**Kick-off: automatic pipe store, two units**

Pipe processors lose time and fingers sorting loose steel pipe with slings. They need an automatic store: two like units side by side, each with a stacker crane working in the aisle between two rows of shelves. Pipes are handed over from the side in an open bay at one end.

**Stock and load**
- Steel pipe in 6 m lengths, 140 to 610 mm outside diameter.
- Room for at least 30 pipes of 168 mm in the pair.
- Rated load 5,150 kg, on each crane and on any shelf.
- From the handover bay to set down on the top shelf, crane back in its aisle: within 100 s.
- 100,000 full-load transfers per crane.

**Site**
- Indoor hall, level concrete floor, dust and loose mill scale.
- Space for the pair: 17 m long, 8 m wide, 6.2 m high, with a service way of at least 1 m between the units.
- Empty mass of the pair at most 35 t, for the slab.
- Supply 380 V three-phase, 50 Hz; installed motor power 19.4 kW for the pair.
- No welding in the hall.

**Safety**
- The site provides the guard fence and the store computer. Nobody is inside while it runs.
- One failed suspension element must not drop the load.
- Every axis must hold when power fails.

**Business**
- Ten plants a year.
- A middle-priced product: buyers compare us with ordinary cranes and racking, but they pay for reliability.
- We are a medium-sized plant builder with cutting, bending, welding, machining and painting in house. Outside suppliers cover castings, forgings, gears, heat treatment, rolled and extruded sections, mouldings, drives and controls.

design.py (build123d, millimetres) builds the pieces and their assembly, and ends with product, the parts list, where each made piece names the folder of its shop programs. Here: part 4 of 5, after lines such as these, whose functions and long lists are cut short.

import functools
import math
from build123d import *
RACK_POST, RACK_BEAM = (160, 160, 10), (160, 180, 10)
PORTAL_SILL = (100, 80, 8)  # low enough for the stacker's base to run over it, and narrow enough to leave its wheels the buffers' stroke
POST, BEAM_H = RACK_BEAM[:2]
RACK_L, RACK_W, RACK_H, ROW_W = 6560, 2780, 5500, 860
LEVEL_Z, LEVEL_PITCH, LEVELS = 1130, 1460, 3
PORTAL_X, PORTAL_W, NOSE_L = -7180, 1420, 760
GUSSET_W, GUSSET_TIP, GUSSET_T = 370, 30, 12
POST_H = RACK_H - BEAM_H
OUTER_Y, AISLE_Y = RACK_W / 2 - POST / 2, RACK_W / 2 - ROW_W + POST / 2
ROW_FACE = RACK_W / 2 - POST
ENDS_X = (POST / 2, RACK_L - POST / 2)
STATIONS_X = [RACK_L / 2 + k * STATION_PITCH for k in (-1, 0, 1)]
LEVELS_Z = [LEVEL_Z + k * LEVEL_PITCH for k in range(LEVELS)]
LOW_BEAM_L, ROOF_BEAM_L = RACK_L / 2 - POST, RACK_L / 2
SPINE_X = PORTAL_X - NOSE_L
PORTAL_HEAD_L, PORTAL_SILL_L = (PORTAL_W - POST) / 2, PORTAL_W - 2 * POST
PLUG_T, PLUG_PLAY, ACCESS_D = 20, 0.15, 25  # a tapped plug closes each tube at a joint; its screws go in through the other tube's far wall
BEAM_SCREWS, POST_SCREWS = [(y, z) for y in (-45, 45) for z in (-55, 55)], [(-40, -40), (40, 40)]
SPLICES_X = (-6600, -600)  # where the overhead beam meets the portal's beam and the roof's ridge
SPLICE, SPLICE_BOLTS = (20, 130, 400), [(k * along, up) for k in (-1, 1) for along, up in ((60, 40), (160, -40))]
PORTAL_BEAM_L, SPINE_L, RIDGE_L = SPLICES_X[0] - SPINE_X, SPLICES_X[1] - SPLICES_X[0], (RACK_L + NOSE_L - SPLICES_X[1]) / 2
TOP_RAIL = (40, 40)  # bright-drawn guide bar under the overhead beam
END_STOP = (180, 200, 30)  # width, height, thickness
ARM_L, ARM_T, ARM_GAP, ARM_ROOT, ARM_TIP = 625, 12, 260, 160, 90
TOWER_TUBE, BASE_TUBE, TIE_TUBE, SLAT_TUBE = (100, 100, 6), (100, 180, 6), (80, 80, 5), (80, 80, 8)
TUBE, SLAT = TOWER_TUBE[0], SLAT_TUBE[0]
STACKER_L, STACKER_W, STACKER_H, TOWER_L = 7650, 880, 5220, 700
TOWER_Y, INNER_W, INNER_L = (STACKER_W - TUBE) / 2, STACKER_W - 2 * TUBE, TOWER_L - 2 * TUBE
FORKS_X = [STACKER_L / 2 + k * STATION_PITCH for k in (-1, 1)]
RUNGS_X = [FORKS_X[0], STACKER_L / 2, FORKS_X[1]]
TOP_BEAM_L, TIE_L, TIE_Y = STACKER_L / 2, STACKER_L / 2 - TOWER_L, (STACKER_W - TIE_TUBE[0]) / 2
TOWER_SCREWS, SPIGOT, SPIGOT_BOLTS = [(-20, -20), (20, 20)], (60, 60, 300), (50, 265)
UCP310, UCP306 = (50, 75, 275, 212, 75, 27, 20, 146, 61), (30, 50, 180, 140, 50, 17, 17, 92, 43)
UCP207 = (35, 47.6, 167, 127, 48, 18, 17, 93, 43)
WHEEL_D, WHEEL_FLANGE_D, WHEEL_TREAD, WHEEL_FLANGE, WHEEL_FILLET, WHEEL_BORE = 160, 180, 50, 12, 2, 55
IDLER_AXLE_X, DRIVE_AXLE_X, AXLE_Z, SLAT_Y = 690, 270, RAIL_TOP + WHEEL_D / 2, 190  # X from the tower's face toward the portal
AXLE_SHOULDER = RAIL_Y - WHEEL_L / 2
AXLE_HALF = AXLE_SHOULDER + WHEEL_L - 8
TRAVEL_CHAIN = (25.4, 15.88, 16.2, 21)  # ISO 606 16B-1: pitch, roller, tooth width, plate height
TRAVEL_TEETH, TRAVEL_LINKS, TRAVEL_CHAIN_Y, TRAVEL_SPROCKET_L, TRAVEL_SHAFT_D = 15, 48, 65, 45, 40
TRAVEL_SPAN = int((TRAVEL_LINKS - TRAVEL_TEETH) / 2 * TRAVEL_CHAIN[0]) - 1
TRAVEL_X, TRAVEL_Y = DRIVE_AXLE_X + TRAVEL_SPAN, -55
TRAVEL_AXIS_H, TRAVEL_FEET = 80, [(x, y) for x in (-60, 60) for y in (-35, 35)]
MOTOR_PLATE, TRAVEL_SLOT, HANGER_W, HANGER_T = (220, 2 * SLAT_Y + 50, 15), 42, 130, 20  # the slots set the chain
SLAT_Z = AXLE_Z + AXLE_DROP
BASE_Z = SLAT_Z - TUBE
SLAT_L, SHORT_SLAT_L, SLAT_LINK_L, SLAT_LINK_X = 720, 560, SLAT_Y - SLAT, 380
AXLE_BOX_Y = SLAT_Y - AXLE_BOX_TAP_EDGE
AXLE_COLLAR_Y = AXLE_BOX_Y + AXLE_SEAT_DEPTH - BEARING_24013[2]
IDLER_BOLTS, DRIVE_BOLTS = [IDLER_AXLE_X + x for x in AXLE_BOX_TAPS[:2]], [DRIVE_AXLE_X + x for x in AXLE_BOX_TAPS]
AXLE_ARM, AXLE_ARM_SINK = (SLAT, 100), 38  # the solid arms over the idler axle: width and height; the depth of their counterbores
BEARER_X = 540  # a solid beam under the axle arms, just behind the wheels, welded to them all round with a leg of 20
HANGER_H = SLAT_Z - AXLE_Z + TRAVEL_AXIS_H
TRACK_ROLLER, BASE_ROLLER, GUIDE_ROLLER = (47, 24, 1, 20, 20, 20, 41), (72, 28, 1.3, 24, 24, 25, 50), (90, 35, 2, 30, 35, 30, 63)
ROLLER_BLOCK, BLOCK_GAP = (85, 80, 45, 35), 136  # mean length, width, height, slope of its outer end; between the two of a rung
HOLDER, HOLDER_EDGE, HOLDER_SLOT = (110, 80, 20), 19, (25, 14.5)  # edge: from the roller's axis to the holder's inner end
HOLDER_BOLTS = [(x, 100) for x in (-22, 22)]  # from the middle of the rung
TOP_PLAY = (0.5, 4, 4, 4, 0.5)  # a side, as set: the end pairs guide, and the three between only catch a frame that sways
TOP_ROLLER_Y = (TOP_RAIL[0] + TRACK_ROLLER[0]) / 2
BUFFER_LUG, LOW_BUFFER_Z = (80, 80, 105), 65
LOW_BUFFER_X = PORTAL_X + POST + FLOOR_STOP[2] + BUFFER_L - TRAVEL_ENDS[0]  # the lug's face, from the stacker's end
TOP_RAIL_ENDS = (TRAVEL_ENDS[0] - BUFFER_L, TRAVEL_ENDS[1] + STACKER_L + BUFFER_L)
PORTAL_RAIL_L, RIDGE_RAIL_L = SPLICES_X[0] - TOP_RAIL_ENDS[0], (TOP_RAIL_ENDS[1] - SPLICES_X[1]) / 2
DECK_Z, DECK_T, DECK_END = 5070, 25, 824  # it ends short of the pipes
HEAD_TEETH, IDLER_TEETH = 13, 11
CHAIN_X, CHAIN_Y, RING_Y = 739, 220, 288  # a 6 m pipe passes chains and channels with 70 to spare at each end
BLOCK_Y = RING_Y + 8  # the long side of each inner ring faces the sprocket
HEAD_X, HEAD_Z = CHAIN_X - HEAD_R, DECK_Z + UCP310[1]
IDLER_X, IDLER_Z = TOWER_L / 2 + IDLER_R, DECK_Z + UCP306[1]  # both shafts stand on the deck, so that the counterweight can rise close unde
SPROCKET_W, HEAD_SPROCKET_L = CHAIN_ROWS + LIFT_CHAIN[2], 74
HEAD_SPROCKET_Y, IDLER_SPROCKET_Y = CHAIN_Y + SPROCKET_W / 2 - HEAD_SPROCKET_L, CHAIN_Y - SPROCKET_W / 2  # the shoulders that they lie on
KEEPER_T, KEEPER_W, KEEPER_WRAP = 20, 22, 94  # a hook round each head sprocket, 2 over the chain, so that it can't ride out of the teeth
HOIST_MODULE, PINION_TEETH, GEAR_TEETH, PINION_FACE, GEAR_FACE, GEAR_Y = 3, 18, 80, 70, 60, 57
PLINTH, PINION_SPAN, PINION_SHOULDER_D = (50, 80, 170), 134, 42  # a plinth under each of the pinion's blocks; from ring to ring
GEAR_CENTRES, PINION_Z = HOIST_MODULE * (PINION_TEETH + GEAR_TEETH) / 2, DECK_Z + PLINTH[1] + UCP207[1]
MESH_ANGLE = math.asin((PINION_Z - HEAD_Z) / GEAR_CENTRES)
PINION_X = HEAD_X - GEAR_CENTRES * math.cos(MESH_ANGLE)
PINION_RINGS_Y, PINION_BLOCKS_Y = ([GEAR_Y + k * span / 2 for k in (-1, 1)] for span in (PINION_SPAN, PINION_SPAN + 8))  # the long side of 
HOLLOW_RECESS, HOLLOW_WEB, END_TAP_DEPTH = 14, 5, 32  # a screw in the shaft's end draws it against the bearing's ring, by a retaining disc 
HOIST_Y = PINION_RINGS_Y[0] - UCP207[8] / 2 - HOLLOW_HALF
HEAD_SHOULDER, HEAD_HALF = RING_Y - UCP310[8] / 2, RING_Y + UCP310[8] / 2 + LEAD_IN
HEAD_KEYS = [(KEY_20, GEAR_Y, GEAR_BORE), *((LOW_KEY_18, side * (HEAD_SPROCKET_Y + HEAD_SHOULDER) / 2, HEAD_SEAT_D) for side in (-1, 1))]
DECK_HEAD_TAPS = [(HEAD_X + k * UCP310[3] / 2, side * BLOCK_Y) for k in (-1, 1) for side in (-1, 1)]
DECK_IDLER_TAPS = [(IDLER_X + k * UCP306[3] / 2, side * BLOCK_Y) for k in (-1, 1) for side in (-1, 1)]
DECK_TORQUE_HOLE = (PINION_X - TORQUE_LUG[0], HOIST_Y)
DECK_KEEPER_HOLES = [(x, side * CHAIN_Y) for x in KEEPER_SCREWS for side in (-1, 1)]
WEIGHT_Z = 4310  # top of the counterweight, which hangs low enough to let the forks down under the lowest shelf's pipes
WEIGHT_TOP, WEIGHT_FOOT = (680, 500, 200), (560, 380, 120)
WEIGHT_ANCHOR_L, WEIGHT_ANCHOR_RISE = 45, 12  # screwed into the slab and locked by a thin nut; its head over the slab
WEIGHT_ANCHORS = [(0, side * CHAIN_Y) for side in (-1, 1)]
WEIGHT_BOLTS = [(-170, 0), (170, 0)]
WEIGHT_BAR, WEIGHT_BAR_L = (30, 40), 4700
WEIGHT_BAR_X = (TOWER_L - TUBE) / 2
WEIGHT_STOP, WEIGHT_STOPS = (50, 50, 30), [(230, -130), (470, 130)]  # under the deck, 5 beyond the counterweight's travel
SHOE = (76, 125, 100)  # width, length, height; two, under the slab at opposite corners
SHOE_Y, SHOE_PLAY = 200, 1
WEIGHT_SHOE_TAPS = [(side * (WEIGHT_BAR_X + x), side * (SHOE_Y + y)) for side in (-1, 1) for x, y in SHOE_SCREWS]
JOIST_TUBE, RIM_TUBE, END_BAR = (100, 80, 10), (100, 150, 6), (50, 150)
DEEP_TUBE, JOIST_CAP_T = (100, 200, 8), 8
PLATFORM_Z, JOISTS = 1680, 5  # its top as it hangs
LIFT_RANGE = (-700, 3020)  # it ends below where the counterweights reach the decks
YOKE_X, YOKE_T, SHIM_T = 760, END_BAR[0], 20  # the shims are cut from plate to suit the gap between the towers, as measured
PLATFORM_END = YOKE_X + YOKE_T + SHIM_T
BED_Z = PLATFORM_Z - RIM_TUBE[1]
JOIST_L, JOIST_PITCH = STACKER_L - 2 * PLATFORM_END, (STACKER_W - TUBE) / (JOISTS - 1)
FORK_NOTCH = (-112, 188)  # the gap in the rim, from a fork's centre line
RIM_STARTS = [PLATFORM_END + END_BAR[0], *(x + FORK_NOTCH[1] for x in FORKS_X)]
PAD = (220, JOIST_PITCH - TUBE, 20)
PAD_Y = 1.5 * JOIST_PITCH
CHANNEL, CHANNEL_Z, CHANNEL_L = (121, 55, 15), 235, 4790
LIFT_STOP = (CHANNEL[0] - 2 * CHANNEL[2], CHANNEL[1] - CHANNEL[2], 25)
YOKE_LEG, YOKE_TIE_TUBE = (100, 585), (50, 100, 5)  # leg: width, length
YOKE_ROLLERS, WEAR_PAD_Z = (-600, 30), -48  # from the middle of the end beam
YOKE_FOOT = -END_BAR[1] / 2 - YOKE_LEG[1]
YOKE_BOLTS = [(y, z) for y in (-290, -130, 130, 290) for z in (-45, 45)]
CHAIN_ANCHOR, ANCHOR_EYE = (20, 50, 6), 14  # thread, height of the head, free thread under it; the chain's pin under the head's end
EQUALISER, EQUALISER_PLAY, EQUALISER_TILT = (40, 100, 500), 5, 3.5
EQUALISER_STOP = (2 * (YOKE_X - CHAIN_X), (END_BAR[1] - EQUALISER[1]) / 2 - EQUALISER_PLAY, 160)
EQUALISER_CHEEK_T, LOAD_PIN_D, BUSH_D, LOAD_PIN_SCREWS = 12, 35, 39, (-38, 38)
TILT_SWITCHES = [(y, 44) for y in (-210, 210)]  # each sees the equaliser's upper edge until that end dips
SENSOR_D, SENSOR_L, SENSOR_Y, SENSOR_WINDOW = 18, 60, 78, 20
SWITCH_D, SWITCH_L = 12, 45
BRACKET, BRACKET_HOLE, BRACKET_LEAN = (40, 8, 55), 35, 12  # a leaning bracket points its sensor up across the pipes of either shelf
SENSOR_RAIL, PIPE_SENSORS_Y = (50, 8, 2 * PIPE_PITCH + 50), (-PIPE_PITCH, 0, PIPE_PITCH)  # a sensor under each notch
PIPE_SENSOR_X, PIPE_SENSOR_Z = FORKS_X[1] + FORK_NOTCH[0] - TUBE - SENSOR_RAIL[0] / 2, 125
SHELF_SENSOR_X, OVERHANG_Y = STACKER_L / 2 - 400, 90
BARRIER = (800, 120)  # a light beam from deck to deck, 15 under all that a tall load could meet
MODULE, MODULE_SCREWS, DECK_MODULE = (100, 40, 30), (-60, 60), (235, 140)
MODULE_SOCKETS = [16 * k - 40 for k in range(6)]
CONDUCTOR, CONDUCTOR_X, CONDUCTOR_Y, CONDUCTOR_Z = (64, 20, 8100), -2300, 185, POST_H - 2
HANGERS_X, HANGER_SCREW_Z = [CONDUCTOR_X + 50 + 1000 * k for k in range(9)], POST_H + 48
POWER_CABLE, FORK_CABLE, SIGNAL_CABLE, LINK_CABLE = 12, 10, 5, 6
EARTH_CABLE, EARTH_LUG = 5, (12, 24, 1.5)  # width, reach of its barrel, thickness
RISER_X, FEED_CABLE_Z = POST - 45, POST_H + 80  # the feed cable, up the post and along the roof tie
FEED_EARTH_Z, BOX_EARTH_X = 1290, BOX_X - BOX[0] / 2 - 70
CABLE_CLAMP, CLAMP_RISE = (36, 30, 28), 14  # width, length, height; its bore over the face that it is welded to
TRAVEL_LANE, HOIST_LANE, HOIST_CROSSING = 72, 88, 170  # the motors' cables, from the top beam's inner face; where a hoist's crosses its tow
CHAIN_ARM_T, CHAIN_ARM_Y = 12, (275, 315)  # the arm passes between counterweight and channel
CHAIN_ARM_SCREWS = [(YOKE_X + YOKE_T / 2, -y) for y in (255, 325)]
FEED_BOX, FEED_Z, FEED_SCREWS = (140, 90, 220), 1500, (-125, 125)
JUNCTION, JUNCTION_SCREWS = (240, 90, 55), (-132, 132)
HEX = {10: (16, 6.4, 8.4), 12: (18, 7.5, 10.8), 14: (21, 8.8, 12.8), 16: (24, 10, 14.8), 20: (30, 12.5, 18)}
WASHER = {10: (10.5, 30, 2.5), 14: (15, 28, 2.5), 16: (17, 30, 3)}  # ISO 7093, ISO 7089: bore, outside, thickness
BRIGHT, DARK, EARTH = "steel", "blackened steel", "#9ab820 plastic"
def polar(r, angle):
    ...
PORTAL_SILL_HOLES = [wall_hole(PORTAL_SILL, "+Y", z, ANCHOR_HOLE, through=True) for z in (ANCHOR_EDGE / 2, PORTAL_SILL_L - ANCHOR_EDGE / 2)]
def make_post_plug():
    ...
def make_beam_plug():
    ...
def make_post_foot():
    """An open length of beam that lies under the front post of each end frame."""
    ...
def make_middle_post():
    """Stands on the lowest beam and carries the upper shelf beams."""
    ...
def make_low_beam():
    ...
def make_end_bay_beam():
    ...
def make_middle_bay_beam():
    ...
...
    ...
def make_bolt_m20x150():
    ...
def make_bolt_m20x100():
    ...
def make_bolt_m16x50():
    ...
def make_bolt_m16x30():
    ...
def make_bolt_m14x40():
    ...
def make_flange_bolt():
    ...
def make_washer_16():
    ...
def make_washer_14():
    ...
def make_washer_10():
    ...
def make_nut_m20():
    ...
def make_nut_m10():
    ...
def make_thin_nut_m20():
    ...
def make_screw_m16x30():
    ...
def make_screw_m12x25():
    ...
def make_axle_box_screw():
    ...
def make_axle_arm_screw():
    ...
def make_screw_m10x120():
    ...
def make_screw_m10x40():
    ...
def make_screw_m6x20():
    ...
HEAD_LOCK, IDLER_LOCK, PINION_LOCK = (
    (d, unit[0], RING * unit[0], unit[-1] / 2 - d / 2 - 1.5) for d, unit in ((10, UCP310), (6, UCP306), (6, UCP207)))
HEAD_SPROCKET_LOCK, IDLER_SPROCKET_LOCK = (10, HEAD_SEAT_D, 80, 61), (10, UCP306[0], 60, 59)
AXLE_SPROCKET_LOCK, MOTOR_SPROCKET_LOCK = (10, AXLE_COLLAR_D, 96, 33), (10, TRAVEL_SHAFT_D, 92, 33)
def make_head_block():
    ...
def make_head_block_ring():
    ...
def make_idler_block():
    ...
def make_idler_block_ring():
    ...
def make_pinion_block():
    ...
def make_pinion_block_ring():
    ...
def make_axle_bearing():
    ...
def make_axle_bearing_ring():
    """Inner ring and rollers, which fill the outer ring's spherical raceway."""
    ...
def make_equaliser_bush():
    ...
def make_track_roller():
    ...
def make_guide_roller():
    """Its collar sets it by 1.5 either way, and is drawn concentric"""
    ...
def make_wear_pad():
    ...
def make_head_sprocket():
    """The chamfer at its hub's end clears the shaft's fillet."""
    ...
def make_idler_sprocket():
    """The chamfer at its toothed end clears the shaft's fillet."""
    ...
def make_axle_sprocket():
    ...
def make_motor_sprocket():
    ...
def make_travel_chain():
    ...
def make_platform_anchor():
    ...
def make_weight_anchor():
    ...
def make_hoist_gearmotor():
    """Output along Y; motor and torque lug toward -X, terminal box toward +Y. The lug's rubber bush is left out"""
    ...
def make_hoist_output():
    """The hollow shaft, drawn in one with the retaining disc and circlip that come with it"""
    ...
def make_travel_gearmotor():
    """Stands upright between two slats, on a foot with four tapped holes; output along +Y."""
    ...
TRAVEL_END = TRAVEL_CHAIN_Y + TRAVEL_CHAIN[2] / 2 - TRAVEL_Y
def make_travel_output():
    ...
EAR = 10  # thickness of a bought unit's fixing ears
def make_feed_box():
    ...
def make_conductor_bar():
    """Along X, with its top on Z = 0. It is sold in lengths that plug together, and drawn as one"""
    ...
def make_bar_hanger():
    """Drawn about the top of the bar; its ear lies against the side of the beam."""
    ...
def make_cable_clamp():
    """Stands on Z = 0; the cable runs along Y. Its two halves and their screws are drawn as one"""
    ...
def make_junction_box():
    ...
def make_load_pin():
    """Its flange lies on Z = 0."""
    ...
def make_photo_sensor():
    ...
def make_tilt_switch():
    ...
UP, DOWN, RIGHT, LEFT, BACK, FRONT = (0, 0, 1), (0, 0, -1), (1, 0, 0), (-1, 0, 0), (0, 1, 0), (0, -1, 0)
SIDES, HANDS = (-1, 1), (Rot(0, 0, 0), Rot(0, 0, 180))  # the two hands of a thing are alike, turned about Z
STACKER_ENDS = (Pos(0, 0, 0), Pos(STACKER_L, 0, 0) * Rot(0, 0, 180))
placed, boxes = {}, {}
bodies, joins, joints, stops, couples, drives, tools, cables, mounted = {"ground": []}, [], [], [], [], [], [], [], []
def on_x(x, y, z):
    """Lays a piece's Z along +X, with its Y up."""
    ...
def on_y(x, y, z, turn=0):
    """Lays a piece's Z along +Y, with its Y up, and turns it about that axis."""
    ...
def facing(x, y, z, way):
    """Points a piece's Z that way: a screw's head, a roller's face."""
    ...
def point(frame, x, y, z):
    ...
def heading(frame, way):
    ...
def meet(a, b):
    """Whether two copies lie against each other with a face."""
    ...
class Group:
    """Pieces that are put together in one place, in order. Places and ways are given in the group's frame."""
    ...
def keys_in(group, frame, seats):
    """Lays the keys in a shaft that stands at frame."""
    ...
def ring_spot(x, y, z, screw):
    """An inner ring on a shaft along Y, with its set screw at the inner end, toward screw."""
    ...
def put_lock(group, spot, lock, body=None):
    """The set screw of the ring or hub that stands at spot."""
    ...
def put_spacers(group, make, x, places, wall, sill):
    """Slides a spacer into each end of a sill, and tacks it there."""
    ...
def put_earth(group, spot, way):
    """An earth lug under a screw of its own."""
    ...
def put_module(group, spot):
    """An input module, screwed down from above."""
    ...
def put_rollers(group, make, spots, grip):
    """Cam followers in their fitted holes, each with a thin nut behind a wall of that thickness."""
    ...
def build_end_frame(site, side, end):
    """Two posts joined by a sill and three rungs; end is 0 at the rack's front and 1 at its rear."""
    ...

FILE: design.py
def build_row(site, side):
    """One row of the rack: two end frames, and the face with its shelf arms that is screwed between them. Gives the arms."""
    for end in range(len(ENDS_X)):
        build_end_frame(site, side, end)
    y, outward, inward = side * OUTER_Y, (0, side, 0), (0, -side, 0)
    face, beams = Group(f"{site.name} {'near' if side < 0 else 'far'} row's face", site.frame, "ground"), []
    for x in (POST, POST + LOW_BEAM_L):
        beams += face.put(make_low_beam, on_x(x, y, LEVEL_Z - BEAM_H / 2), weld=beams)
    posts = face.put(make_middle_post, [Pos(x, y, LEVEL_Z) for x in STATIONS_X], weld=beams)
    for make, starts in ((make_end_bay_beam, (ENDS_X[0], STATIONS_X[2])), (make_middle_bay_beam, STATIONS_X[:2])):
        beams += face.put(make, [on_x(x + POST / 2, y, z - BEAM_H / 2) for x in starts for z in LEVELS_Z[1:]], outward, weld=posts)
    face.put(make_post_plug, [Pos(x, y, POST_H - PLUG_T) for x in STATIONS_X], weld=posts)
    for x, way in ((POST, LEFT), (RACK_L - POST - PLUG_T, RIGHT)):
        face.put(make_beam_plug, [on_x(x, y, z - BEAM_H / 2) for z in LEVELS_Z], way, weld=beams)
    arms = face.put(make_shelf_arm, [Plane((x + k * (ARM_GAP + ARM_T) / 2, side * ROW_FACE, z), x_dir=inward, z_dir=(-side, 0, 0)).location * Pos(0, 0, -ARM_T / 2)
                                     for z in LEVELS_Z for x in STATIONS_X for k in SIDES], inward, weld=beams)
    site.take(face, UP)
    for x, way in ((POST - RACK_POST[2], LEFT), (RACK_L - POST + RACK_POST[2], RIGHT)):
        site.put(make_screw_m16x30, [facing(x, y + across, z - BEAM_H / 2 + up, way) for z in LEVELS_Z for across, up in BEAM_SCREWS], [(2 * POST * way[0], 0, 0)])
    return arms


def put_nose(group, x, way, members):
    """The two gussets of a nose, and the end stop under it. Gives the stop."""
    group.put(make_nose_gusset, [Plane((x, side * POST / 2, POST_H + BEAM_H / 2), x_dir=(way, 0, 0), z_dir=(0, 0, way * side)).location * Pos(0, 0, -GUSSET_T / 2)
                                 for side in SIDES], weld=members)
    return group.put(make_end_stop, Pos(TOP_RAIL_ENDS[way > 0] + way * END_STOP[2] / 2, 0, POST_H - END_STOP[1]) * Rot(0, 0, 90), DOWN, weld=members)


def put_splice_bolts(group, x, way):
    """Those of a splice's bolts that lie that way from its joint."""
    for side in SIDES:
        group.put(make_bolt_m16x30, [facing(x + along, side * POST / 2, POST_H + BEAM_H / 2 + up, (0, side, 0)) for along, up in SPLICE_BOLTS if along * way > 0], (0, side, 0))


def build_roof(site):
    """The roof grid with its ridge, screwed down on the posts. Gives its end stop."""
    z, roof, ridge, beams, rail = POST_H + BEAM_H / 2, Group(f"{site.name} roof", site.frame, "ground"), [], [], []
    for n, make in enumerate((make_front_ridge_beam, make_rear_ridge_beam)):
        ridge += roof.put(make, on_x(SPLICES_X[1] + n * RIDGE_L, 0, z), weld=ridge)
    ties = [tie for make, places in ((make_end_roof_tie, ENDS_X), (make_roof_tie, STATIONS_X))
            for tie in roof.put(make, [Pos(x, 0, z) * hand * on_y(0, POST / 2, 0) for x in places for hand in HANDS], weld=ridge)]
    for x, hand in zip((0, RACK_L), HANDS):
        beams += roof.put(make_roof_beam, [Pos(x, side * OUTER_Y, z) * hand * on_x(0, 0, 0) for side in SIDES], weld=ties + beams)
    for n in range(2):
        rail += roof.put(make_ridge_rail, on_x(SPLICES_X[1] + n * RIDGE_RAIL_L, 0, POST_H - TOP_RAIL[1] / 2), DOWN, weld=[ridge[n], *rail])
    stop = put_nose(roof, RACK_L, 1, ridge + ties + rail)
    roof.put(make_cable_clamp, [facing(POST, y, FEED_CABLE_Z, RIGHT) * Rot(0, 0, 90) for y in (400, 1000)], RIGHT, weld=ties)
    site.take(roof, UP)
    posts = [(x, side * y) for side in SIDES for y, places in ((OUTER_Y, (*ENDS_X, *STATIONS_X)), (AISLE_Y, ENDS_X)) for x in places]
    site.put(make_screw_m16x30, [Pos(x + dx, y + dy, POST_H + RACK_BEAM[2]) for x, y in posts for dx, dy in POST_SCREWS], [(0, 0, 2 * BEAM_H)])
    return stop


def build_runway(site):
    """The overhead beam with its rail; its splice bars slide into the ridge."""
    z, runway = POST_H + BEAM_H / 2, Group(f"{site.name} overhead beam", site.frame, "ground")
    beam = runway.put(make_overhead_beam, on_x(SPLICES_X[0], 0, z))
    runway.put(make_top_rail, on_x(SPLICES_X[0], 0, POST_H - TOP_RAIL[1] / 2), DOWN, weld=beam)
    for x, way in zip(SPLICES_X, SIDES):
        runway.put(make_splice_bar, [on_x(x - SPLICE[2] / 2, side * (POST / 2 - RACK_BEAM[2] - SPLICE[0] / 2), z) for side in SIDES], (way, 0, 0))
        put_splice_bolts(runway, x, -way)
    site.take(runway, [(-SPLICE[2], 0, 0), (0, 0, 1000)])
    put_splice_bolts(site, SPLICES_X[1], 1)


def build_portal(site):
    """It slides on to the overhead beam's splice bars, and is then anchored. Gives its end stop."""
    x, y, z = PORTAL_X + POST / 2, (PORTAL_W - POST) / 2, POST_H + BEAM_H / 2
    portal, anchors = Group(f"{site.name} portal", site.frame, "ground"), [hole["at"][2] - PORTAL_SILL_L / 2 for hole in PORTAL_SILL_HOLES]
    sill_x = PORTAL_X + PORTAL_SILL[0] / 2  # flush with the portal's outer face
    sill = portal.put(make_portal_sill, on_y(sill_x, -PORTAL_SILL_L / 2, PORTAL_SILL[1] / 2))
    put_spacers(portal, make_portal_spacer, sill_x, anchors, PORTAL_SILL[2], sill)
    foot = portal.put(make_post_foot, on_x(PORTAL_X, -y, BEAM_H / 2), weld=sill)
    post = portal.put(make_portal_post, Pos(x, y, 0), weld=sill)
    posts = post + portal.put(make_short_portal_post, Pos(x, -y, BEAM_H) * Rot(0, 0, 180), weld=foot)
    heads = portal.put(make_portal_head, [Pos(x, 0, z) * hand * on_y(0, POST / 2, 0) for hand in HANDS], weld=posts)
    beam = portal.put(make_portal_beam, on_x(SPINE_X, 0, z), weld=heads)
    rail = portal.put(make_portal_rail, on_x(TOP_RAIL_ENDS[0], 0, POST_H - TOP_RAIL[1] / 2), DOWN, weld=beam)
    stop = put_nose(portal, PORTAL_X, -1, beam + heads + rail)
    site.take(portal, LEFT)
    put_splice_bolts(site, SPLICES_X[0], -1)
    mounted.extend(sill + foot + post + site.put(make_portal_anchor, [Pos(sill_x, at, PORTAL_SILL[1]) for at in anchors]))
    return stop

def build_supply(site):
    """Feed box and conductor bar, with the cable between them."""
    hangers = site.put(make_bar_hanger, [Pos(x, CONDUCTOR_Y, CONDUCTOR_Z) for x in HANGERS_X], BACK)
    site.put(make_screw_m6x20, [facing(x, POST / 2 + EAR, HANGER_SCREW_Z, BACK) for x in HANGERS_X], BACK)
    site.put(make_conductor_bar, Pos(CONDUCTOR_X, CONDUCTOR_Y, CONDUCTOR_Z), [(RACK_L + 2 * NOSE_L - CONDUCTOR_X, 0, 0)], clamp=hangers)
    site.put(make_feed_box, Plane((ENDS_X[0], RACK_W / 2, FEED_Z), x_dir=UP, z_dir=BACK).location, BACK)
    site.put(make_screw_m6x20, [facing(ENDS_X[0], RACK_W / 2 + EAR, FEED_Z + at, BACK) for at in FEED_SCREWS], BACK)
    put_earth(site, Plane((ENDS_X[0], RACK_W / 2, FEED_EARTH_Z), x_dir=UP, z_dir=BACK).location, BACK)
    y, lug = RACK_W / 2 + EARTH_LUG[0] / 4, FEED_EARTH_Z + EARTH_LUG[1]
    site.cable(EARTH_CABLE, (ENDS_X[0], y, lug), (ENDS_X[0], y, lug + 16), (50, y + 27, lug + 50), (50, y + 27, FEED_Z - FEED_BOX[2] / 2), finish=EARTH)
    x, y, low, edge = POST + CLAMP_RISE, RACK_W / 2 + CLAMP_RISE, CONDUCTOR_Z - CONDUCTOR[1] / 2, CONDUCTOR_Y + CONDUCTOR[0] / 2
    site.cable(POWER_CABLE, (RISER_X, y, FEED_Z + FEED_BOX[2] / 2), (RISER_X, y, 5060), (x, y, 5200), (x, y, low), (x, ROW_FACE - 30, low),
               (x, ROW_FACE - 130, FEED_CABLE_Z), (x, edge + 45, FEED_CABLE_Z), (x, edge + 45, low), (x, edge, low))


def build_tower(unit, stacker, end):
    """The welded tower at one end of the stacker: end is 1 at the portal's side, -1 at the rack's. Gives it, and its lift stops."""
    frame = Group(f"{unit} {'outer' if end > 0 else 'inner'} tower", stacker.frame, stacker.body)
    origin = 0 if end > 0 else STACKER_L
    base = 0 if end > 0 else STACKER_L - TOWER_L
    inward = (end, 0, 0)
    cross = frame.put(make_base_cross_tube, on_y(base + TUBE / 2, -STACKER_W / 2, BASE_Z + TUBE / 2))
    posts = frame.put(make_short_tower_post, [Pos(base + TUBE / 2, side * TOWER_Y, BASE_Z + TUBE) * Rot(0, 0, -90 * side) for side in SIDES], weld=cross)
    posts += frame.put(make_tower_post, [Pos(base + TOWER_L - TUBE / 2, side * TOWER_Y, BASE_Z) * Rot(0, 0, -90 * side) for side in SIDES])
    beams = frame.put(make_base_beam, [on_x(base + TUBE, side * TOWER_Y, BASE_Z + BASE_TUBE[1] / 2) for side in SIDES], DOWN, weld=posts + cross)
    slats = frame.put(make_axle_arm if end > 0 else make_drive_slat, [on_x(base, side * SLAT_Y, SLAT_Z + (AXLE_ARM[1] if end > 0 else SLAT) / 2) for side in SIDES], weld=cross)
    slats += frame.put(make_centre_slat if end > 0 else make_torque_slat, on_x(base, 0, SLAT_Z + SLAT / 2), weld=cross)
    frame.put(make_slat_link, [on_y(base + SLAT_LINK_X, k * SLAT_Y + SLAT / 2, SLAT_Z + SLAT / 2) for k in range(-2, 2)], DOWN, weld=slats + beams)
    if end > 0:
        frame.put(make_axle_bearer, on_y(BEARER_X, -INNER_W / 2, BASE_Z + TUBE / 2), DOWN, weld=slats + beams)
    else:
        hangers = frame.put(make_motor_hanger, [Pos(base + SLAT_L - HANGER_W / 2, side * SLAT_Y, SLAT_Z - HANGER_H) for side in SIDES], DOWN, weld=slats)
        frame.put(make_motor_plate, Pos(base + TRAVEL_X, 0, SLAT_Z - HANGER_H - MOTOR_PLATE[2]), DOWN, weld=hangers)
        frame.put(make_cable_clamp, [facing(STACKER_L, INNER_W / 2 + TRAVEL_LANE, at, RIGHT) for at in (800, 2100, 3400, 4700)], RIGHT, weld=posts)
    bearers = frame.put(make_deck_beam, [on_x(base + TUBE, side * TOWER_Y, DECK_Z - TUBE / 2) for side in SIDES], weld=posts)
    deck = frame.put(make_hoist_deck, Pos(origin, 0, DECK_Z - DECK_T / 2) * Rot(0, 90 - 90 * end, 0) * Pos(0, 0, -DECK_T / 2), weld=bearers + posts)
    frame.put(make_pinion_plinth, [on_x(origin + end * PINION_X - PLINTH[2] / 2, y, DECK_Z + PLINTH[1] / 2) for y in PINION_BLOCKS_Y], weld=deck)
    frame.put(make_weight_stop, [Pos(origin + end * x, y, DECK_Z - DECK_T - WEIGHT_STOP[2]) for x, y in WEIGHT_STOPS], DOWN, weld=deck)
    frame.put(make_sensor_bracket, Plane((origin + end * BARRIER[0], BARRIER[1], DECK_Z - DECK_T), x_dir=BACK, z_dir=DOWN).location, DOWN, weld=deck)
    turned = STACKER_ENDS[end < 0]
    channels = frame.put(make_guide_channel, [turned * Pos(TOWER_L, side * TOWER_Y, CHANNEL_Z) * Rot(0, 0, -90) for side in SIDES], inward, weld=posts)
    reach = [PLATFORM_Z - RIM_TUBE[1] / 2 + z + lift + way * (GUIDE_ROLLER[0] + LIFT_STOP[2]) / 2 for z, lift, way in zip(YOKE_ROLLERS, LIFT_RANGE, SIDES)]
    ends = frame.put(make_lift_stop, [turned * on_y(TOWER_L + CHANNEL[2] + LIFT_STOP[1] / 2, side * TOWER_Y - LIFT_STOP[0] / 2, z) for side in SIDES for z in reach], inward, weld=channels)
    for side in SIDES:
        frame.put(make_weight_guide, turned * Pos(TOWER_L / 2 + side * WEIGHT_BAR_X, side * (INNER_W - WEIGHT_BAR[1]) / 2, DECK_Z - DECK_T - 20 - WEIGHT_BAR_L),
                  [(0, -side * end * 60, 0), (-end * 1000, 0, 0), (0, -1000, 0)], weld=posts)
    frame.put(make_tie_spigot, [turned * on_x(TOWER_L, side * (TIE_Y - TIE_TUBE[0] / 2 + TIE_TUBE[2] + SPIGOT[0] / 2), BASE_Z + TIE_TUBE[1] / 2) * HANDS[side > 0] for side in SIDES],
              inward, weld=posts + cross)
    frame.put(make_tower_plug, [turned * Pos(x, side * TOWER_Y, STACKER_H - TUBE - PLUG_T) for x in TOWER_POSTS_X for side in SIDES], weld=posts)
    return frame, ends


def build_tie(unit, stacker, side):
    """A lower tie of two lengths, with its buffer lugs."""
    tie, lengths, z = Group(f"{unit} {'near' if side < 0 else 'far'} lower tie", stacker.frame, stacker.body), [], BASE_Z + TIE_TUBE[1] / 2
    for x, way in ((TOWER_L, RIGHT), (STACKER_L - TOWER_L, LEFT)):
        lengths += tie.put(make_lower_tie, Plane((x, side * TIE_Y, z), x_dir=(0, -side, 0), z_dir=way).location, weld=lengths)
    tie.put(make_buffer_lug, [end * Pos(LOW_BUFFER_X + BUFFER_LUG[0] / 2, k * side * TIE_Y, BASE_Z - BUFFER_LUG[2]) for end, k in zip(STACKER_ENDS, (1, -1))], DOWN, weld=lengths)
    return tie


def build_frame(unit, stacker):
    """Two towers, bolted to the lower ties and the ladder of the top frame, with the top guide rollers. Gives the lift stops."""
    (outer, lift_stops), (inner, _) = build_tower(unit, stacker, 1), build_tower(unit, stacker, -1)

    def bolt_ties(x, way):
        for side in SIDES:
            stacker.put(make_bolt_m16x30, [facing(x + way * at, side * (TIE_Y - TIE_TUBE[0] / 2), BASE_Z + TIE_TUBE[1] / 2, (0, -side, 0)) for at in SPIGOT_BOLTS], (0, -side, 0))

    stacker.take(outer, UP)
    for side in SIDES:
        stacker.take(build_tie(unit, stacker, side), RIGHT)
    bolt_ties(TOWER_L, 1)
    stacker.take(inner, RIGHT)
    bolt_ties(STACKER_L - TOWER_L, -1)

    frame, z = Group(f"{unit} top frame", stacker.frame, stacker.body), STACKER_H - TUBE / 2
    beams = frame.put(make_top_beam, [on_x(0, side * TOWER_Y, z) for side in SIDES])
    beams += frame.put(make_top_beam, STACKER_ENDS[1] * on_x(0, TOWER_Y, z), weld=beams)
    beams += frame.put(make_top_box_beam, on_x(TOP_BEAM_L, TOWER_Y, z), weld=beams)
    stations = (TUBE / 2, *RUNGS_X, STACKER_L - TUBE / 2)
    rungs = frame.put(make_top_rung, [on_y(x, -INNER_W / 2, z) for x in RUNGS_X], weld=beams)
    rungs += frame.put(make_end_rung, [on_y(x, -INNER_W / 2, z, turn) for x, turn in ((stations[0], 180), (stations[-1], 0))], weld=beams)
    frame.put(make_roller_block, [Pos(x, 0, STACKER_H) * hand * on_y(0, BLOCK_GAP / 2, ROLLER_BLOCK[2] / 2) for x in stations for hand in HANDS], weld=rungs)
    stacker.take(frame, UP)
    stacker.put(make_screw_m16x30, [end * Pos(x + dx, side * TOWER_Y + dy, STACKER_H - TUBE + TOWER_TUBE[2])
                                    for end in STACKER_ENDS for x in TOWER_POSTS_X for side in SIDES for dx, dy in TOWER_SCREWS], [(0, 0, 3 * TUBE)])
    bolts = []
    for n, (x, play) in enumerate(zip(stations, TOP_PLAY)):
        for hand, side in zip(HANDS, ("far", "near")):
            seat = Pos(x, 0, STACKER_H + ROLLER_BLOCK[2]) * hand
            guide = Group(f"{unit} {side} top guide {n + 1}", stacker.frame * seat * Pos(0, TOP_ROLLER_Y + play, 0), stacker.body)
            guide.put(make_roller_holder, Pos(0, 0, 0))
            put_rollers(guide, make_track_roller, [Pos(0, 0, HOLDER[2])], HOLDER[2])
            stacker.take(guide, UP)
            bolts += [seat * Pos(*at, HOLDER[2]) for at in HOLDER_BOLTS]
    stacker.put(make_flange_bolt, bolts)
    return lift_stops


def build_wheelset(unit, stacker, driven, rail):
    """Gives the axle's body, and its sprocket if it is driven."""
    name = f"{unit} drive axle" if driven else f"{unit} idler axle"
    x = STACKER_L - TOWER_L + DRIVE_AXLE_X if driven else IDLER_AXLE_X
    wheelset, sprockets = Group(name, stacker.frame, name), []
    shaft_at = on_y(x, 0, AXLE_Z, 90)
    axle = wheelset.put(make_drive_axle if driven else make_idler_axle, shaft_at)
    if driven:
        keys_in(wheelset, shaft_at, DRIVE_AXLE_KEYS[2:])
        hub = shaft_at * Pos(0, 0, TRAVEL_CHAIN_Y - TRAVEL_CHAIN[2] / 2)
        sprockets = wheelset.put(make_axle_sprocket, hub, [(0, AXLE_HALF, 0)])
        put_lock(wheelset, hub, AXLE_SPROCKET_LOCK)
    for side in SIDES:
        seat, box = (Pos(x, 0, AXLE_Z) * HANDS[side < 0] * on_y(0, y, 0) for y in (AXLE_COLLAR_Y, AXLE_BOX_Y))
        _, ring = wheelset.put_unit((make_axle_bearing, seat, stacker.body), (make_axle_bearing_ring, seat, name), [(0, side * SLAT_Y, 0)])
        joins.append([ring, *axle, "press"])
        wheelset.put(make_axle_box, box, [(0, side * SLAT_Y, 0)], stacker.body)
    keys_in(wheelset, shaft_at, AXLE_KEYS)
    wheels = [wheelset.put(make_travel_wheel, Plane((x, side * AXLE_SHOULDER, AXLE_Z), x_dir=UP, z_dir=(0, side, 0)).location, (0, side, 0), press=axle)[0] for side in SIDES]
    stacker.take(wheelset, DOWN)
    bolts = [STACKER_L - TOWER_L + at for at in DRIVE_BOLTS] if driven else IDLER_BOLTS
    screw, grip = (make_axle_box_screw, SLAT_TUBE[2]) if driven else (make_axle_arm_screw, AXLE_ARM[1] - AXLE_ARM_SINK)
    stacker.put(screw, [Pos(at, side * SLAT_Y, SLAT_Z + grip) for at in bolts for side in SIDES], [(0, 0, 2 * SLAT), (1200 if driven else -1200, 0, 0)])
    stacker.joint(name, "hinge", stacker.body, (x, 0, AXLE_Z), BACK)
    under = next(length for length in rail if meet(length, wheels[0]))
    couples.append({"follows": name, "drive": stacker.body, "ratio": 360 / (math.pi * WHEEL_D), "between": [wheels[0], under], "friction": True})
    return name, sprockets


def build_travel_drive(unit, stacker, axle, axle_sprocket):
    """The gearmotor at the tower's outer face, and its chain to the drive axle."""
    name, x = f"{unit} travel output", STACKER_L - TOWER_L + TRAVEL_X
    drive = Group(name, stacker.frame, name)
    shaft_at = on_y(x, TRAVEL_Y, AXLE_Z, 90)
    motor = drive.put_unit((make_travel_gearmotor, Pos(x, TRAVEL_Y, AXLE_Z), stacker.body), (make_travel_output, shaft_at, name), UP)
    hub = shaft_at * Pos(0, 0, TRAVEL_END) * Rot(180, 0, 0)
    driver = drive.put(make_motor_sprocket, hub, BACK)
    put_lock(drive, hub, MOTOR_SPROCKET_LOCK)
    stacker.take(drive, RIGHT)
    for make, under in ((make_washer_16, MOTOR_PLATE[2]), (make_bolt_m16x50, MOTOR_PLATE[2] + WASHER[16][2])):
        stacker.put(make, [facing(x + along, TRAVEL_Y + across, AXLE_Z - TRAVEL_AXIS_H - under, DOWN) for along, across in TRAVEL_FEET], DOWN)
    chain = stacker.put(make_travel_chain, on_y(x - TRAVEL_SPAN, TRAVEL_CHAIN_Y, AXLE_Z), "wound")
    stacker.joint(name, "hinge", stacker.body, (x, 0, AXLE_Z), BACK)
    couples.append({"follows": name, "drive": axle, "between": driver + axle_sprocket, "belt": chain[0]})
    # 330 N m on wheels of 160, less 3% in the chain; 1.8 times that at the peak. With the rated load, 0.15 m/s2 asks 2.7 kN.
    # The stacker's weight presses the driven wheels on their rails with 30 kN empty and 55 kN loaded, which grips over three times that ramp's pull
    drives.append({"joint": stacker.body, "by": motor, "rated": 4000, "peak": 7200, "speed": 500, "brake": True})


def build_hoist(unit, stacker, end):
    """Idler shaft, head shaft and pinion with its gearmotor, all on the deck. Gives the gearmotor, and the teeth of each chain shaft's sprockets."""
    label = f"{unit} {'outer' if end > 0 else 'inner'}"
    origin, under = 0 if end > 0 else STACKER_L, DECK_Z - DECK_T
    head_x, idler_x, pinion_x = (origin + end * x for x in (HEAD_X, IDLER_X, PINION_X))
    mesh = 90 - end * (90 - math.degrees(MESH_ANGLE))  # from the head shaft toward the pinion

    idler = Group(f"{label} idler shaft", stacker.frame, f"{label} idler shaft")
    idler.put(make_idler_shaft, on_y(idler_x, 0, IDLER_Z))
    for side in SIDES:
        hub = Plane((idler_x, side * IDLER_SPROCKET_Y, IDLER_Z), x_dir=UP, z_dir=(0, side, 0)).location
        idler.put(make_idler_sprocket, hub, [(0, side * 200, 0)])
        put_lock(idler, hub, IDLER_SPROCKET_LOCK)
        spot, ring = on_y(idler_x, side * BLOCK_Y, IDLER_Z), ring_spot(idler_x, side * RING_Y, IDLER_Z, UP)
        idler.put_unit((make_idler_block, spot, stacker.body), (make_idler_block_ring, ring, idler.body), (0, side, 0))
        put_lock(idler, ring, IDLER_LOCK)
    stacker.take(idler, [(0, 0, 600)])
    for make, z in ((make_washer_14, UCP306[5]), (make_bolt_m14x40, UCP306[5] + WASHER[14][2])):
        stacker.put(make, [Pos(origin + end * x, y, DECK_Z + z) for x, y in DECK_IDLER_TAPS])

    head = Group(f"{label} head shaft", stacker.frame, f"{label} head shaft")
    shaft_at = on_y(head_x, 0, HEAD_Z, mesh)
    spindle = head.put(make_head_shaft, shaft_at)
    keys_in(head, shaft_at, HEAD_KEYS[:1])
    gear = head.put(make_hoist_gear, shaft_at * Pos(0, 0, GEAR_Y - GEAR_FACE / 2), [(0, -2 * HEAD_HALF, 0)], press=spindle)
    keys_in(head, shaft_at, HEAD_KEYS[1:])
    for side in SIDES:
        hub = shaft_at * Rot(90 + 90 * side, 0, 0) * Pos(0, 0, -HEAD_SPROCKET_Y - HEAD_SPROCKET_L)
        head.put(make_head_sprocket, hub, [(0, side * 200, 0)])
        put_lock(head, hub, HEAD_SPROCKET_LOCK)
        spot, ring = on_y(head_x, side * BLOCK_Y, HEAD_Z), ring_spot(head_x, side * RING_Y, HEAD_Z, UP)
        head.put_unit((make_head_block, spot, stacker.body), (make_head_block_ring, ring, head.body), (0, side, 0))
        put_lock(head, ring, HEAD_LOCK)
    stacker.take(head, [(0, 0, 600)])
    for make, z in ((make_washer_16, UCP310[5]), (make_bolt_m16x50, UCP310[5] + WASHER[16][2])):
        stacker.put(make, [Pos(origin + end * x, y, DECK_Z + z) for x, y in DECK_HEAD_TAPS])
    stacker.put(make_chain_keeper, [Plane((head_x, side * CHAIN_Y + end * KEEPER_T / 2, HEAD_Z), x_dir=(end, 0, 0), z_dir=(0, -end, 0)).location for side in SIDES])
    stacker.put(make_screw_m10x40, [facing(origin + end * x, y, under, DOWN) for x, y in DECK_KEEPER_HOLES], DOWN)

    drive = Group(f"{label} pinion shaft", stacker.frame, f"{label} pinion shaft")
    shaft_at = on_y(pinion_x, GEAR_Y, PINION_Z, mesh + 180 + 180 / PINION_TEETH)
    pinion = drive.put(make_hoist_pinion, shaft_at)
    for side, y, ring_y in zip(SIDES, PINION_BLOCKS_Y, PINION_RINGS_Y):
        ring = ring_spot(pinion_x, ring_y, PINION_Z, UP)
        drive.put_unit((make_pinion_block, on_y(pinion_x, y, PINION_Z), stacker.body), (make_pinion_block_ring, ring, drive.body), [(0, side * 300, 0)])
        put_lock(drive, ring, PINION_LOCK)
    keys_in(drive, shaft_at, PINION_KEYS)
    motor = drive.put_unit((make_hoist_gearmotor, Pos(pinion_x, HOIST_Y, PINION_Z) * HANDS[end < 0], stacker.body),
                           (make_hoist_output, shaft_at * Pos(0, 0, HOLLOW_START), drive.body), [(0, -300, 0)])
    drive.put(make_screw_m12x25, shaft_at * facing(0, 0, HOLLOW_START + HOLLOW_RECESS, DOWN), FRONT)
    back, rise = polar(3 * HOIST_MODULE, MESH_ANGLE)
    stacker.take(drive, [(-end * back, 0, rise), (0, 0, 600)])
    for make, z in ((make_washer_14, UCP207[5]), (make_bolt_m14x40, UCP207[5] + WASHER[14][2])):
        stacker.put(make, [Pos(pinion_x + k * UCP207[3] / 2, y, DECK_Z + PLINTH[1] + z) for k in SIDES for y in PINION_BLOCKS_Y])
    for make, z in ((make_washer_16, 0), (make_bolt_m16x50, WASHER[16][2])):
        stacker.put(make, facing(origin + end * DECK_TORQUE_HOLE[0], HOIST_Y, under - z, DOWN), DOWN)

    for group, x, y, z in ((idler, idler_x, 0, IDLER_Z), (head, head_x, 0, HEAD_Z), (drive, pinion_x, GEAR_Y, PINION_Z)):
        stacker.joint(group.body, "hinge", stacker.body, (x, y, z), (0, -end, 0))
    couples.append({"follows": drive.body, "drive": head.body, "ratio": -GEAR_TEETH / PINION_TEETH, "between": pinion + gear})
    return motor, {head.body: HEAD_TEETH, idler.body: IDLER_TEETH}


def anchor_rise(anchor):
    """From the face that an anchor's nut lies on to the end of its head."""
    d, head, free = anchor[:3]
    return HEX[d][2] + free + head


def hang(group, make, anchor, spots, grip, body=None):
    """Chain anchors through a part whose face is at these spots, each set and locked by a nut on either side."""
    d, _, free = anchor[:3]
    nut = {20: make_nut_m20, 10: make_nut_m10}[d]
    for spot in spots:
        out, back = (tuple(heading(spot, way)) for way in (UP, DOWN))
        bolt = Group(f"{make.title} {len(placed.get(make, [])) + 1} with its nut", group.frame, body or group.body)
        bolt.put(make, spot * Pos(0, 0, HEX[d][2] + free), out)
        bolt.put(nut, spot, back)
        group.take(bolt, out)
        group.put(nut, spot * facing(0, 0, -grip, DOWN), back, body)


def build_counterweight(unit, stacker, end):
    name = f"{unit} {'outer' if end > 0 else 'inner'} counterweight"
    x = TOWER_L / 2 if end > 0 else STACKER_L - TOWER_L / 2
    seam = WEIGHT_Z - WEIGHT_TOP[2]
    weight = Group(name, stacker.frame * Pos(x, 0, seam) * Rot(0, 0, 90 - 90 * end), name)
    weight.put(make_weight_foot, Pos(0, 0, -WEIGHT_FOOT[2]))
    weight.put(make_weight_slab, Pos(0, 0, 0))
    weight.put(make_bolt_m20x150, [facing(*at, -WEIGHT_FOOT[2], DOWN) for at in WEIGHT_BOLTS], DOWN)
    for n, at in enumerate(WEIGHT_ANCHORS):
        anchor = Group(f"{name}'s anchor {n + 1} with its nut", weight.frame * Pos(*at, WEIGHT_TOP[2]), name)
        anchor.put(make_weight_anchor, Pos(0, 0, WEIGHT_ANCHOR_RISE))
        anchor.put(make_thin_nut_m20, Pos(0, 0, 0), DOWN)
        weight.take(anchor, UP)
    stacker.take(weight, (-end, 0, 0))
    shoes = Group(name, weight.frame, name)
    for hand, side in zip(HANDS, (1, -1)):
        shoes.put(make_guide_shoe, hand * Pos(WEIGHT_BAR_X, SHOE_Y, -SHOE[2]), [(0, 0, -200), (0, -side * 100, 0), (-1000, 0, 0)])
    for make, z in ((make_washer_10, SHOE[2]), (make_screw_m10x120, SHOE[2] + WASHER[10][2])):
        shoes.put(make, [facing(*at, -z, DOWN) for at in WEIGHT_SHOE_TAPS], [(0, 0, -300)])
    stacker.steps += shoes.steps
    stacker.joint(name, "slide", stacker.body, (x, 0, seam), UP, range=[-LIFT_RANGE[1], -LIFT_RANGE[0]])
    return name

def build_yoke(unit, stacker, lift, inner):
    """Gives its equaliser's body, and a low and a high guide roller."""
    label, x, top, back = f"{unit} {'inner' if inner else 'outer'}", YOKE_X + YOKE_T / 2, END_BAR[1] / 2, YOKE_X + YOKE_T
    yoke = Group(f"{label} yoke", stacker.frame * STACKER_ENDS[inner] * Pos(0, 0, PLATFORM_Z - top), lift)
    head = yoke.put(make_yoke_head, on_y(x, -STACKER_W / 2, 0))
    legs = yoke.put(make_yoke_leg if inner else make_outer_yoke_leg, [Pos(x, side * TOWER_Y, YOKE_FOOT) * Rot(0, 0, 180) for side in SIDES], DOWN, weld=head)
    if inner:
        yoke.put(make_yoke_tie, on_y(x, -INNER_W / 2, YOKE_FOOT + YOKE_TIE_TUBE[1] / 2), DOWN, weld=legs)
    reach, h, length = EQUALISER_STOP
    blocks = yoke.put(make_equaliser_stop, [on_y(CHAIN_X, -length / 2, side * (top - h / 2)) for side in SIDES], LEFT, weld=head)
    yoke.put(make_equaliser_cheek, on_y(YOKE_X - reach - EQUALISER_CHEEK_T / 2, -length / 2, 0), LEFT, weld=blocks)
    brackets = [Pos(x, 0, top) * hand * Pos(0, OVERHANG_Y, 0) * Rot(BRACKET_LEAN, 0, 0) for hand in HANDS]
    yoke.put(make_leaning_bracket, brackets, weld=head)

    rocker = Group(f"{label} equaliser", yoke.frame, f"{label} equaliser")
    equaliser = rocker.put(make_equaliser, on_y(CHAIN_X, -EQUALISER[2] / 2, 0))
    rocker.put(make_equaliser_bush, on_x(CHAIN_X - EQUALISER[0] / 2, 0, 0), LEFT, press=equaliser)
    yoke.take(rocker, [(0, -STACKER_W, 0)])
    yoke.put(make_load_pin, on_x(back, 0, 0), RIGHT)
    yoke.put(make_screw_m6x20, [facing(back + EAR, y, 0, RIGHT) for y in LOAD_PIN_SCREWS], RIGHT)
    hang(yoke, make_platform_anchor, CHAIN_ANCHOR, [Pos(CHAIN_X, side * CHAIN_Y, EQUALISER[1] / 2) for side in SIDES], EQUALISER[1], rocker.body)
    rollers = put_rollers(yoke, make_guide_roller, [facing(YOKE_X, side * TOWER_Y, z, LEFT) for side in SIDES for z in YOKE_ROLLERS], GUIDE_ROLLER[5])
    yoke.put(make_wear_pad, [facing(YOKE_X, side * TOWER_Y, WEAR_PAD_Z, LEFT) for side in SIDES], LEFT)
    yoke.put(make_tilt_switch, [facing(YOKE_X + 0.5, y, z, LEFT) for y, z in TILT_SWITCHES], RIGHT)
    for spot in brackets:
        yoke.put(make_photo_sensor, spot * facing(0, 25, BRACKET_HOLE, BACK), tuple(heading(spot, BACK)))
    stacker.take(yoke, [(-100 if inner else 100, 0, 0), (0, -1200, 0)])
    yoke.joint(rocker.body, "hinge", lift, (CHAIN_X, 0, 0), RIGHT, range=[-EQUALISER_TILT, EQUALISER_TILT], holds_by="load")
    stops.extend({"joint": rocker.body, "at": side * EQUALISER_TILT, "between": [*equaliser, block]} for side, block in zip(SIDES, blocks))

    # The leads of the yoke's sensors end on the input module of the end beam, and its bus cable runs between the joists to the junction box
    module, high, lane = PLATFORM_END + END_BAR[0] / 2, top + MODULE[2] + 25, 130
    leads = [[(YOKE_X + 0.5 + SWITCH_L, y, z), (back + 12, y, z), (back + 12, y, high), (back + 12, socket, high)] for (y, z), socket in zip(TILT_SWITCHES, MODULE_SOCKETS[::5])]
    leads += [[point(spot, 0, 25 - SENSOR_L, BRACKET_HOLE), point(spot, 0, 3 - SENSOR_L, BRACKET_HOLE), (back - 5, socket, high)] for spot, socket in zip(brackets, MODULE_SOCKETS[4:0:-3])]
    leads.append([(back + EAR / 2, MODULE_SOCKETS[2], 25), (back + EAR / 2, MODULE_SOCKETS[2], high)])
    for lead in leads:
        yoke.cable(SIGNAL_CABLE, *lead, (module, lead[-1][1], high), (module, lead[-1][1], top + MODULE[2]))
    socket, rise = MODULE_SOCKETS[3], STACKER_L / 2 - 100
    yoke.cable(LINK_CABLE, (module, socket, top + MODULE[2]), (module, socket, high), (module + 60, 75, high), (module + 60, 75, -top - 15), (module + 260, lane, -top - 15),
               (rise, lane, -top - 15), (rise, lane, 30 - top), (rise, JUNCTION[1] / 2, 30 - top))
    return rocker.body, rollers[:2]


def build_platform(unit, stacker):
    """Gives the bodies of the lift and of its two equalisers, and a low and a high guide roller."""
    name = f"{unit} lift"
    middle, beam = PLATFORM_Z - RIM_TUBE[1] / 2, PLATFORM_END + END_BAR[0] / 2
    equalisers, rollers = zip(*[build_yoke(unit, stacker, name, inner) for inner in (False, True)])
    deck = Group(f"{unit} platform", stacker.frame, name)
    deep = deck.put(make_deep_joist, [on_x(PLATFORM_END, k * JOIST_PITCH, BED_Z - DEEP_TUBE[1] / 2) for k in (-1, 0, 1)])
    for end, way in zip(STACKER_ENDS, (LEFT, RIGHT)):
        deck.put(make_joist_cap, [end * on_x(PLATFORM_END, k * JOIST_PITCH, BED_Z - DEEP_TUBE[1] / 2) for k in (-1, 0, 1)], way, weld=deep)
    joists = deep + deck.put(make_platform_joist, [on_x(PLATFORM_END, side * TOWER_Y, BED_Z - JOIST_TUBE[1] / 2) for side in SIDES])
    deck.put(make_fork_pad, [Pos(x, 0, BED_Z - PAD[2]) * hand * Pos(0, PAD_Y, 0) for x in FORKS_X for hand in HANDS], weld=joists)
    ends = deck.put(make_platform_end_beam, [end * on_y(beam, -STACKER_W / 2, middle) for end in STACKER_ENDS], weld=joists)
    rims = []
    for make, x in zip((make_outer_rim, make_middle_rim, make_inner_rim), RIM_STARTS):
        rims += deck.put(make, [on_x(x, side * TOWER_Y, middle) for side in SIDES], weld=joists + ends)
    crosses = deck.put(make_platform_cross_tube, [on_y(x + edge + way * TUBE / 2, -INNER_W / 2, middle) for x in FORKS_X for edge, way in zip(FORK_NOTCH, SIDES)], weld=rims + deep)
    deck.put(make_sensor_rail, on_y(PIPE_SENSOR_X, -SENSOR_RAIL[2] / 2, BED_Z + PIPE_SENSOR_Z), weld=crosses)
    deck.put(make_sensor_bracket, [facing(SHELF_SENSOR_X, side * TOWER_Y, BED_Z - JOIST_TUBE[1], DOWN) for side in SIDES], DOWN, weld=joists)
    deck.put(make_junction_box, Pos(STACKER_L / 2, 0, BED_Z))
    deck.put(make_screw_m6x20, [Pos(STACKER_L / 2 + x, 0, BED_Z + EAR) for x in JUNCTION_SCREWS])
    put_earth(deck, Pos(STACKER_L / 2 + JUNCTION_SCREWS[0], -JOIST_PITCH, BED_Z) * Rot(0, 0, 90), UP)
    deck.put(make_photo_sensor, [Pos(PIPE_SENSOR_X, y, BED_Z + PIPE_SENSOR_Z + SENSOR_L / 2) for y in PIPE_SENSORS_Y])
    for side in SIDES:
        deck.put(make_photo_sensor, facing(SHELF_SENSOR_X, side * (TOWER_Y + SENSOR_L / 2), BED_Z - JOIST_TUBE[1] - BRACKET_HOLE, (0, side, 0)), (0, side, 0))
    for end in STACKER_ENDS:
        put_module(deck, end * Pos(beam, 0, PLATFORM_Z) * Rot(0, 0, 90))
    stacker.take(deck, FRONT)
    stacker.put(make_yoke_shim, [end * on_x(YOKE_X + YOKE_T, 0, middle) for end in STACKER_ENDS], [(0, 0, -400), (0, -1200, 0)], name)
    for end, way in zip(STACKER_ENDS, (RIGHT, LEFT)):
        stacker.put(make_bolt_m20x100, [end * facing(PLATFORM_END + END_BAR[0], y, middle + z, RIGHT) for y, z in YOKE_BOLTS], way, name)
    arm = STACKER_ENDS[1] * Pos(0, 0, PLATFORM_Z)
    stacker.put(make_chain_arm, arm, [(0, 0, 100), (0, -300, 0), (-600, 0, 0), (0, -1200, 0)], name)
    stacker.put(make_screw_m10x40, [arm * Pos(*at, CHAIN_ARM_T) for at in CHAIN_ARM_SCREWS], UP, name)
    stacker.joint(name, "slide", stacker.body, (STACKER_L / 2, 0, middle), UP, range=list(LIFT_RANGE))
    return name, equalisers, rollers[0]
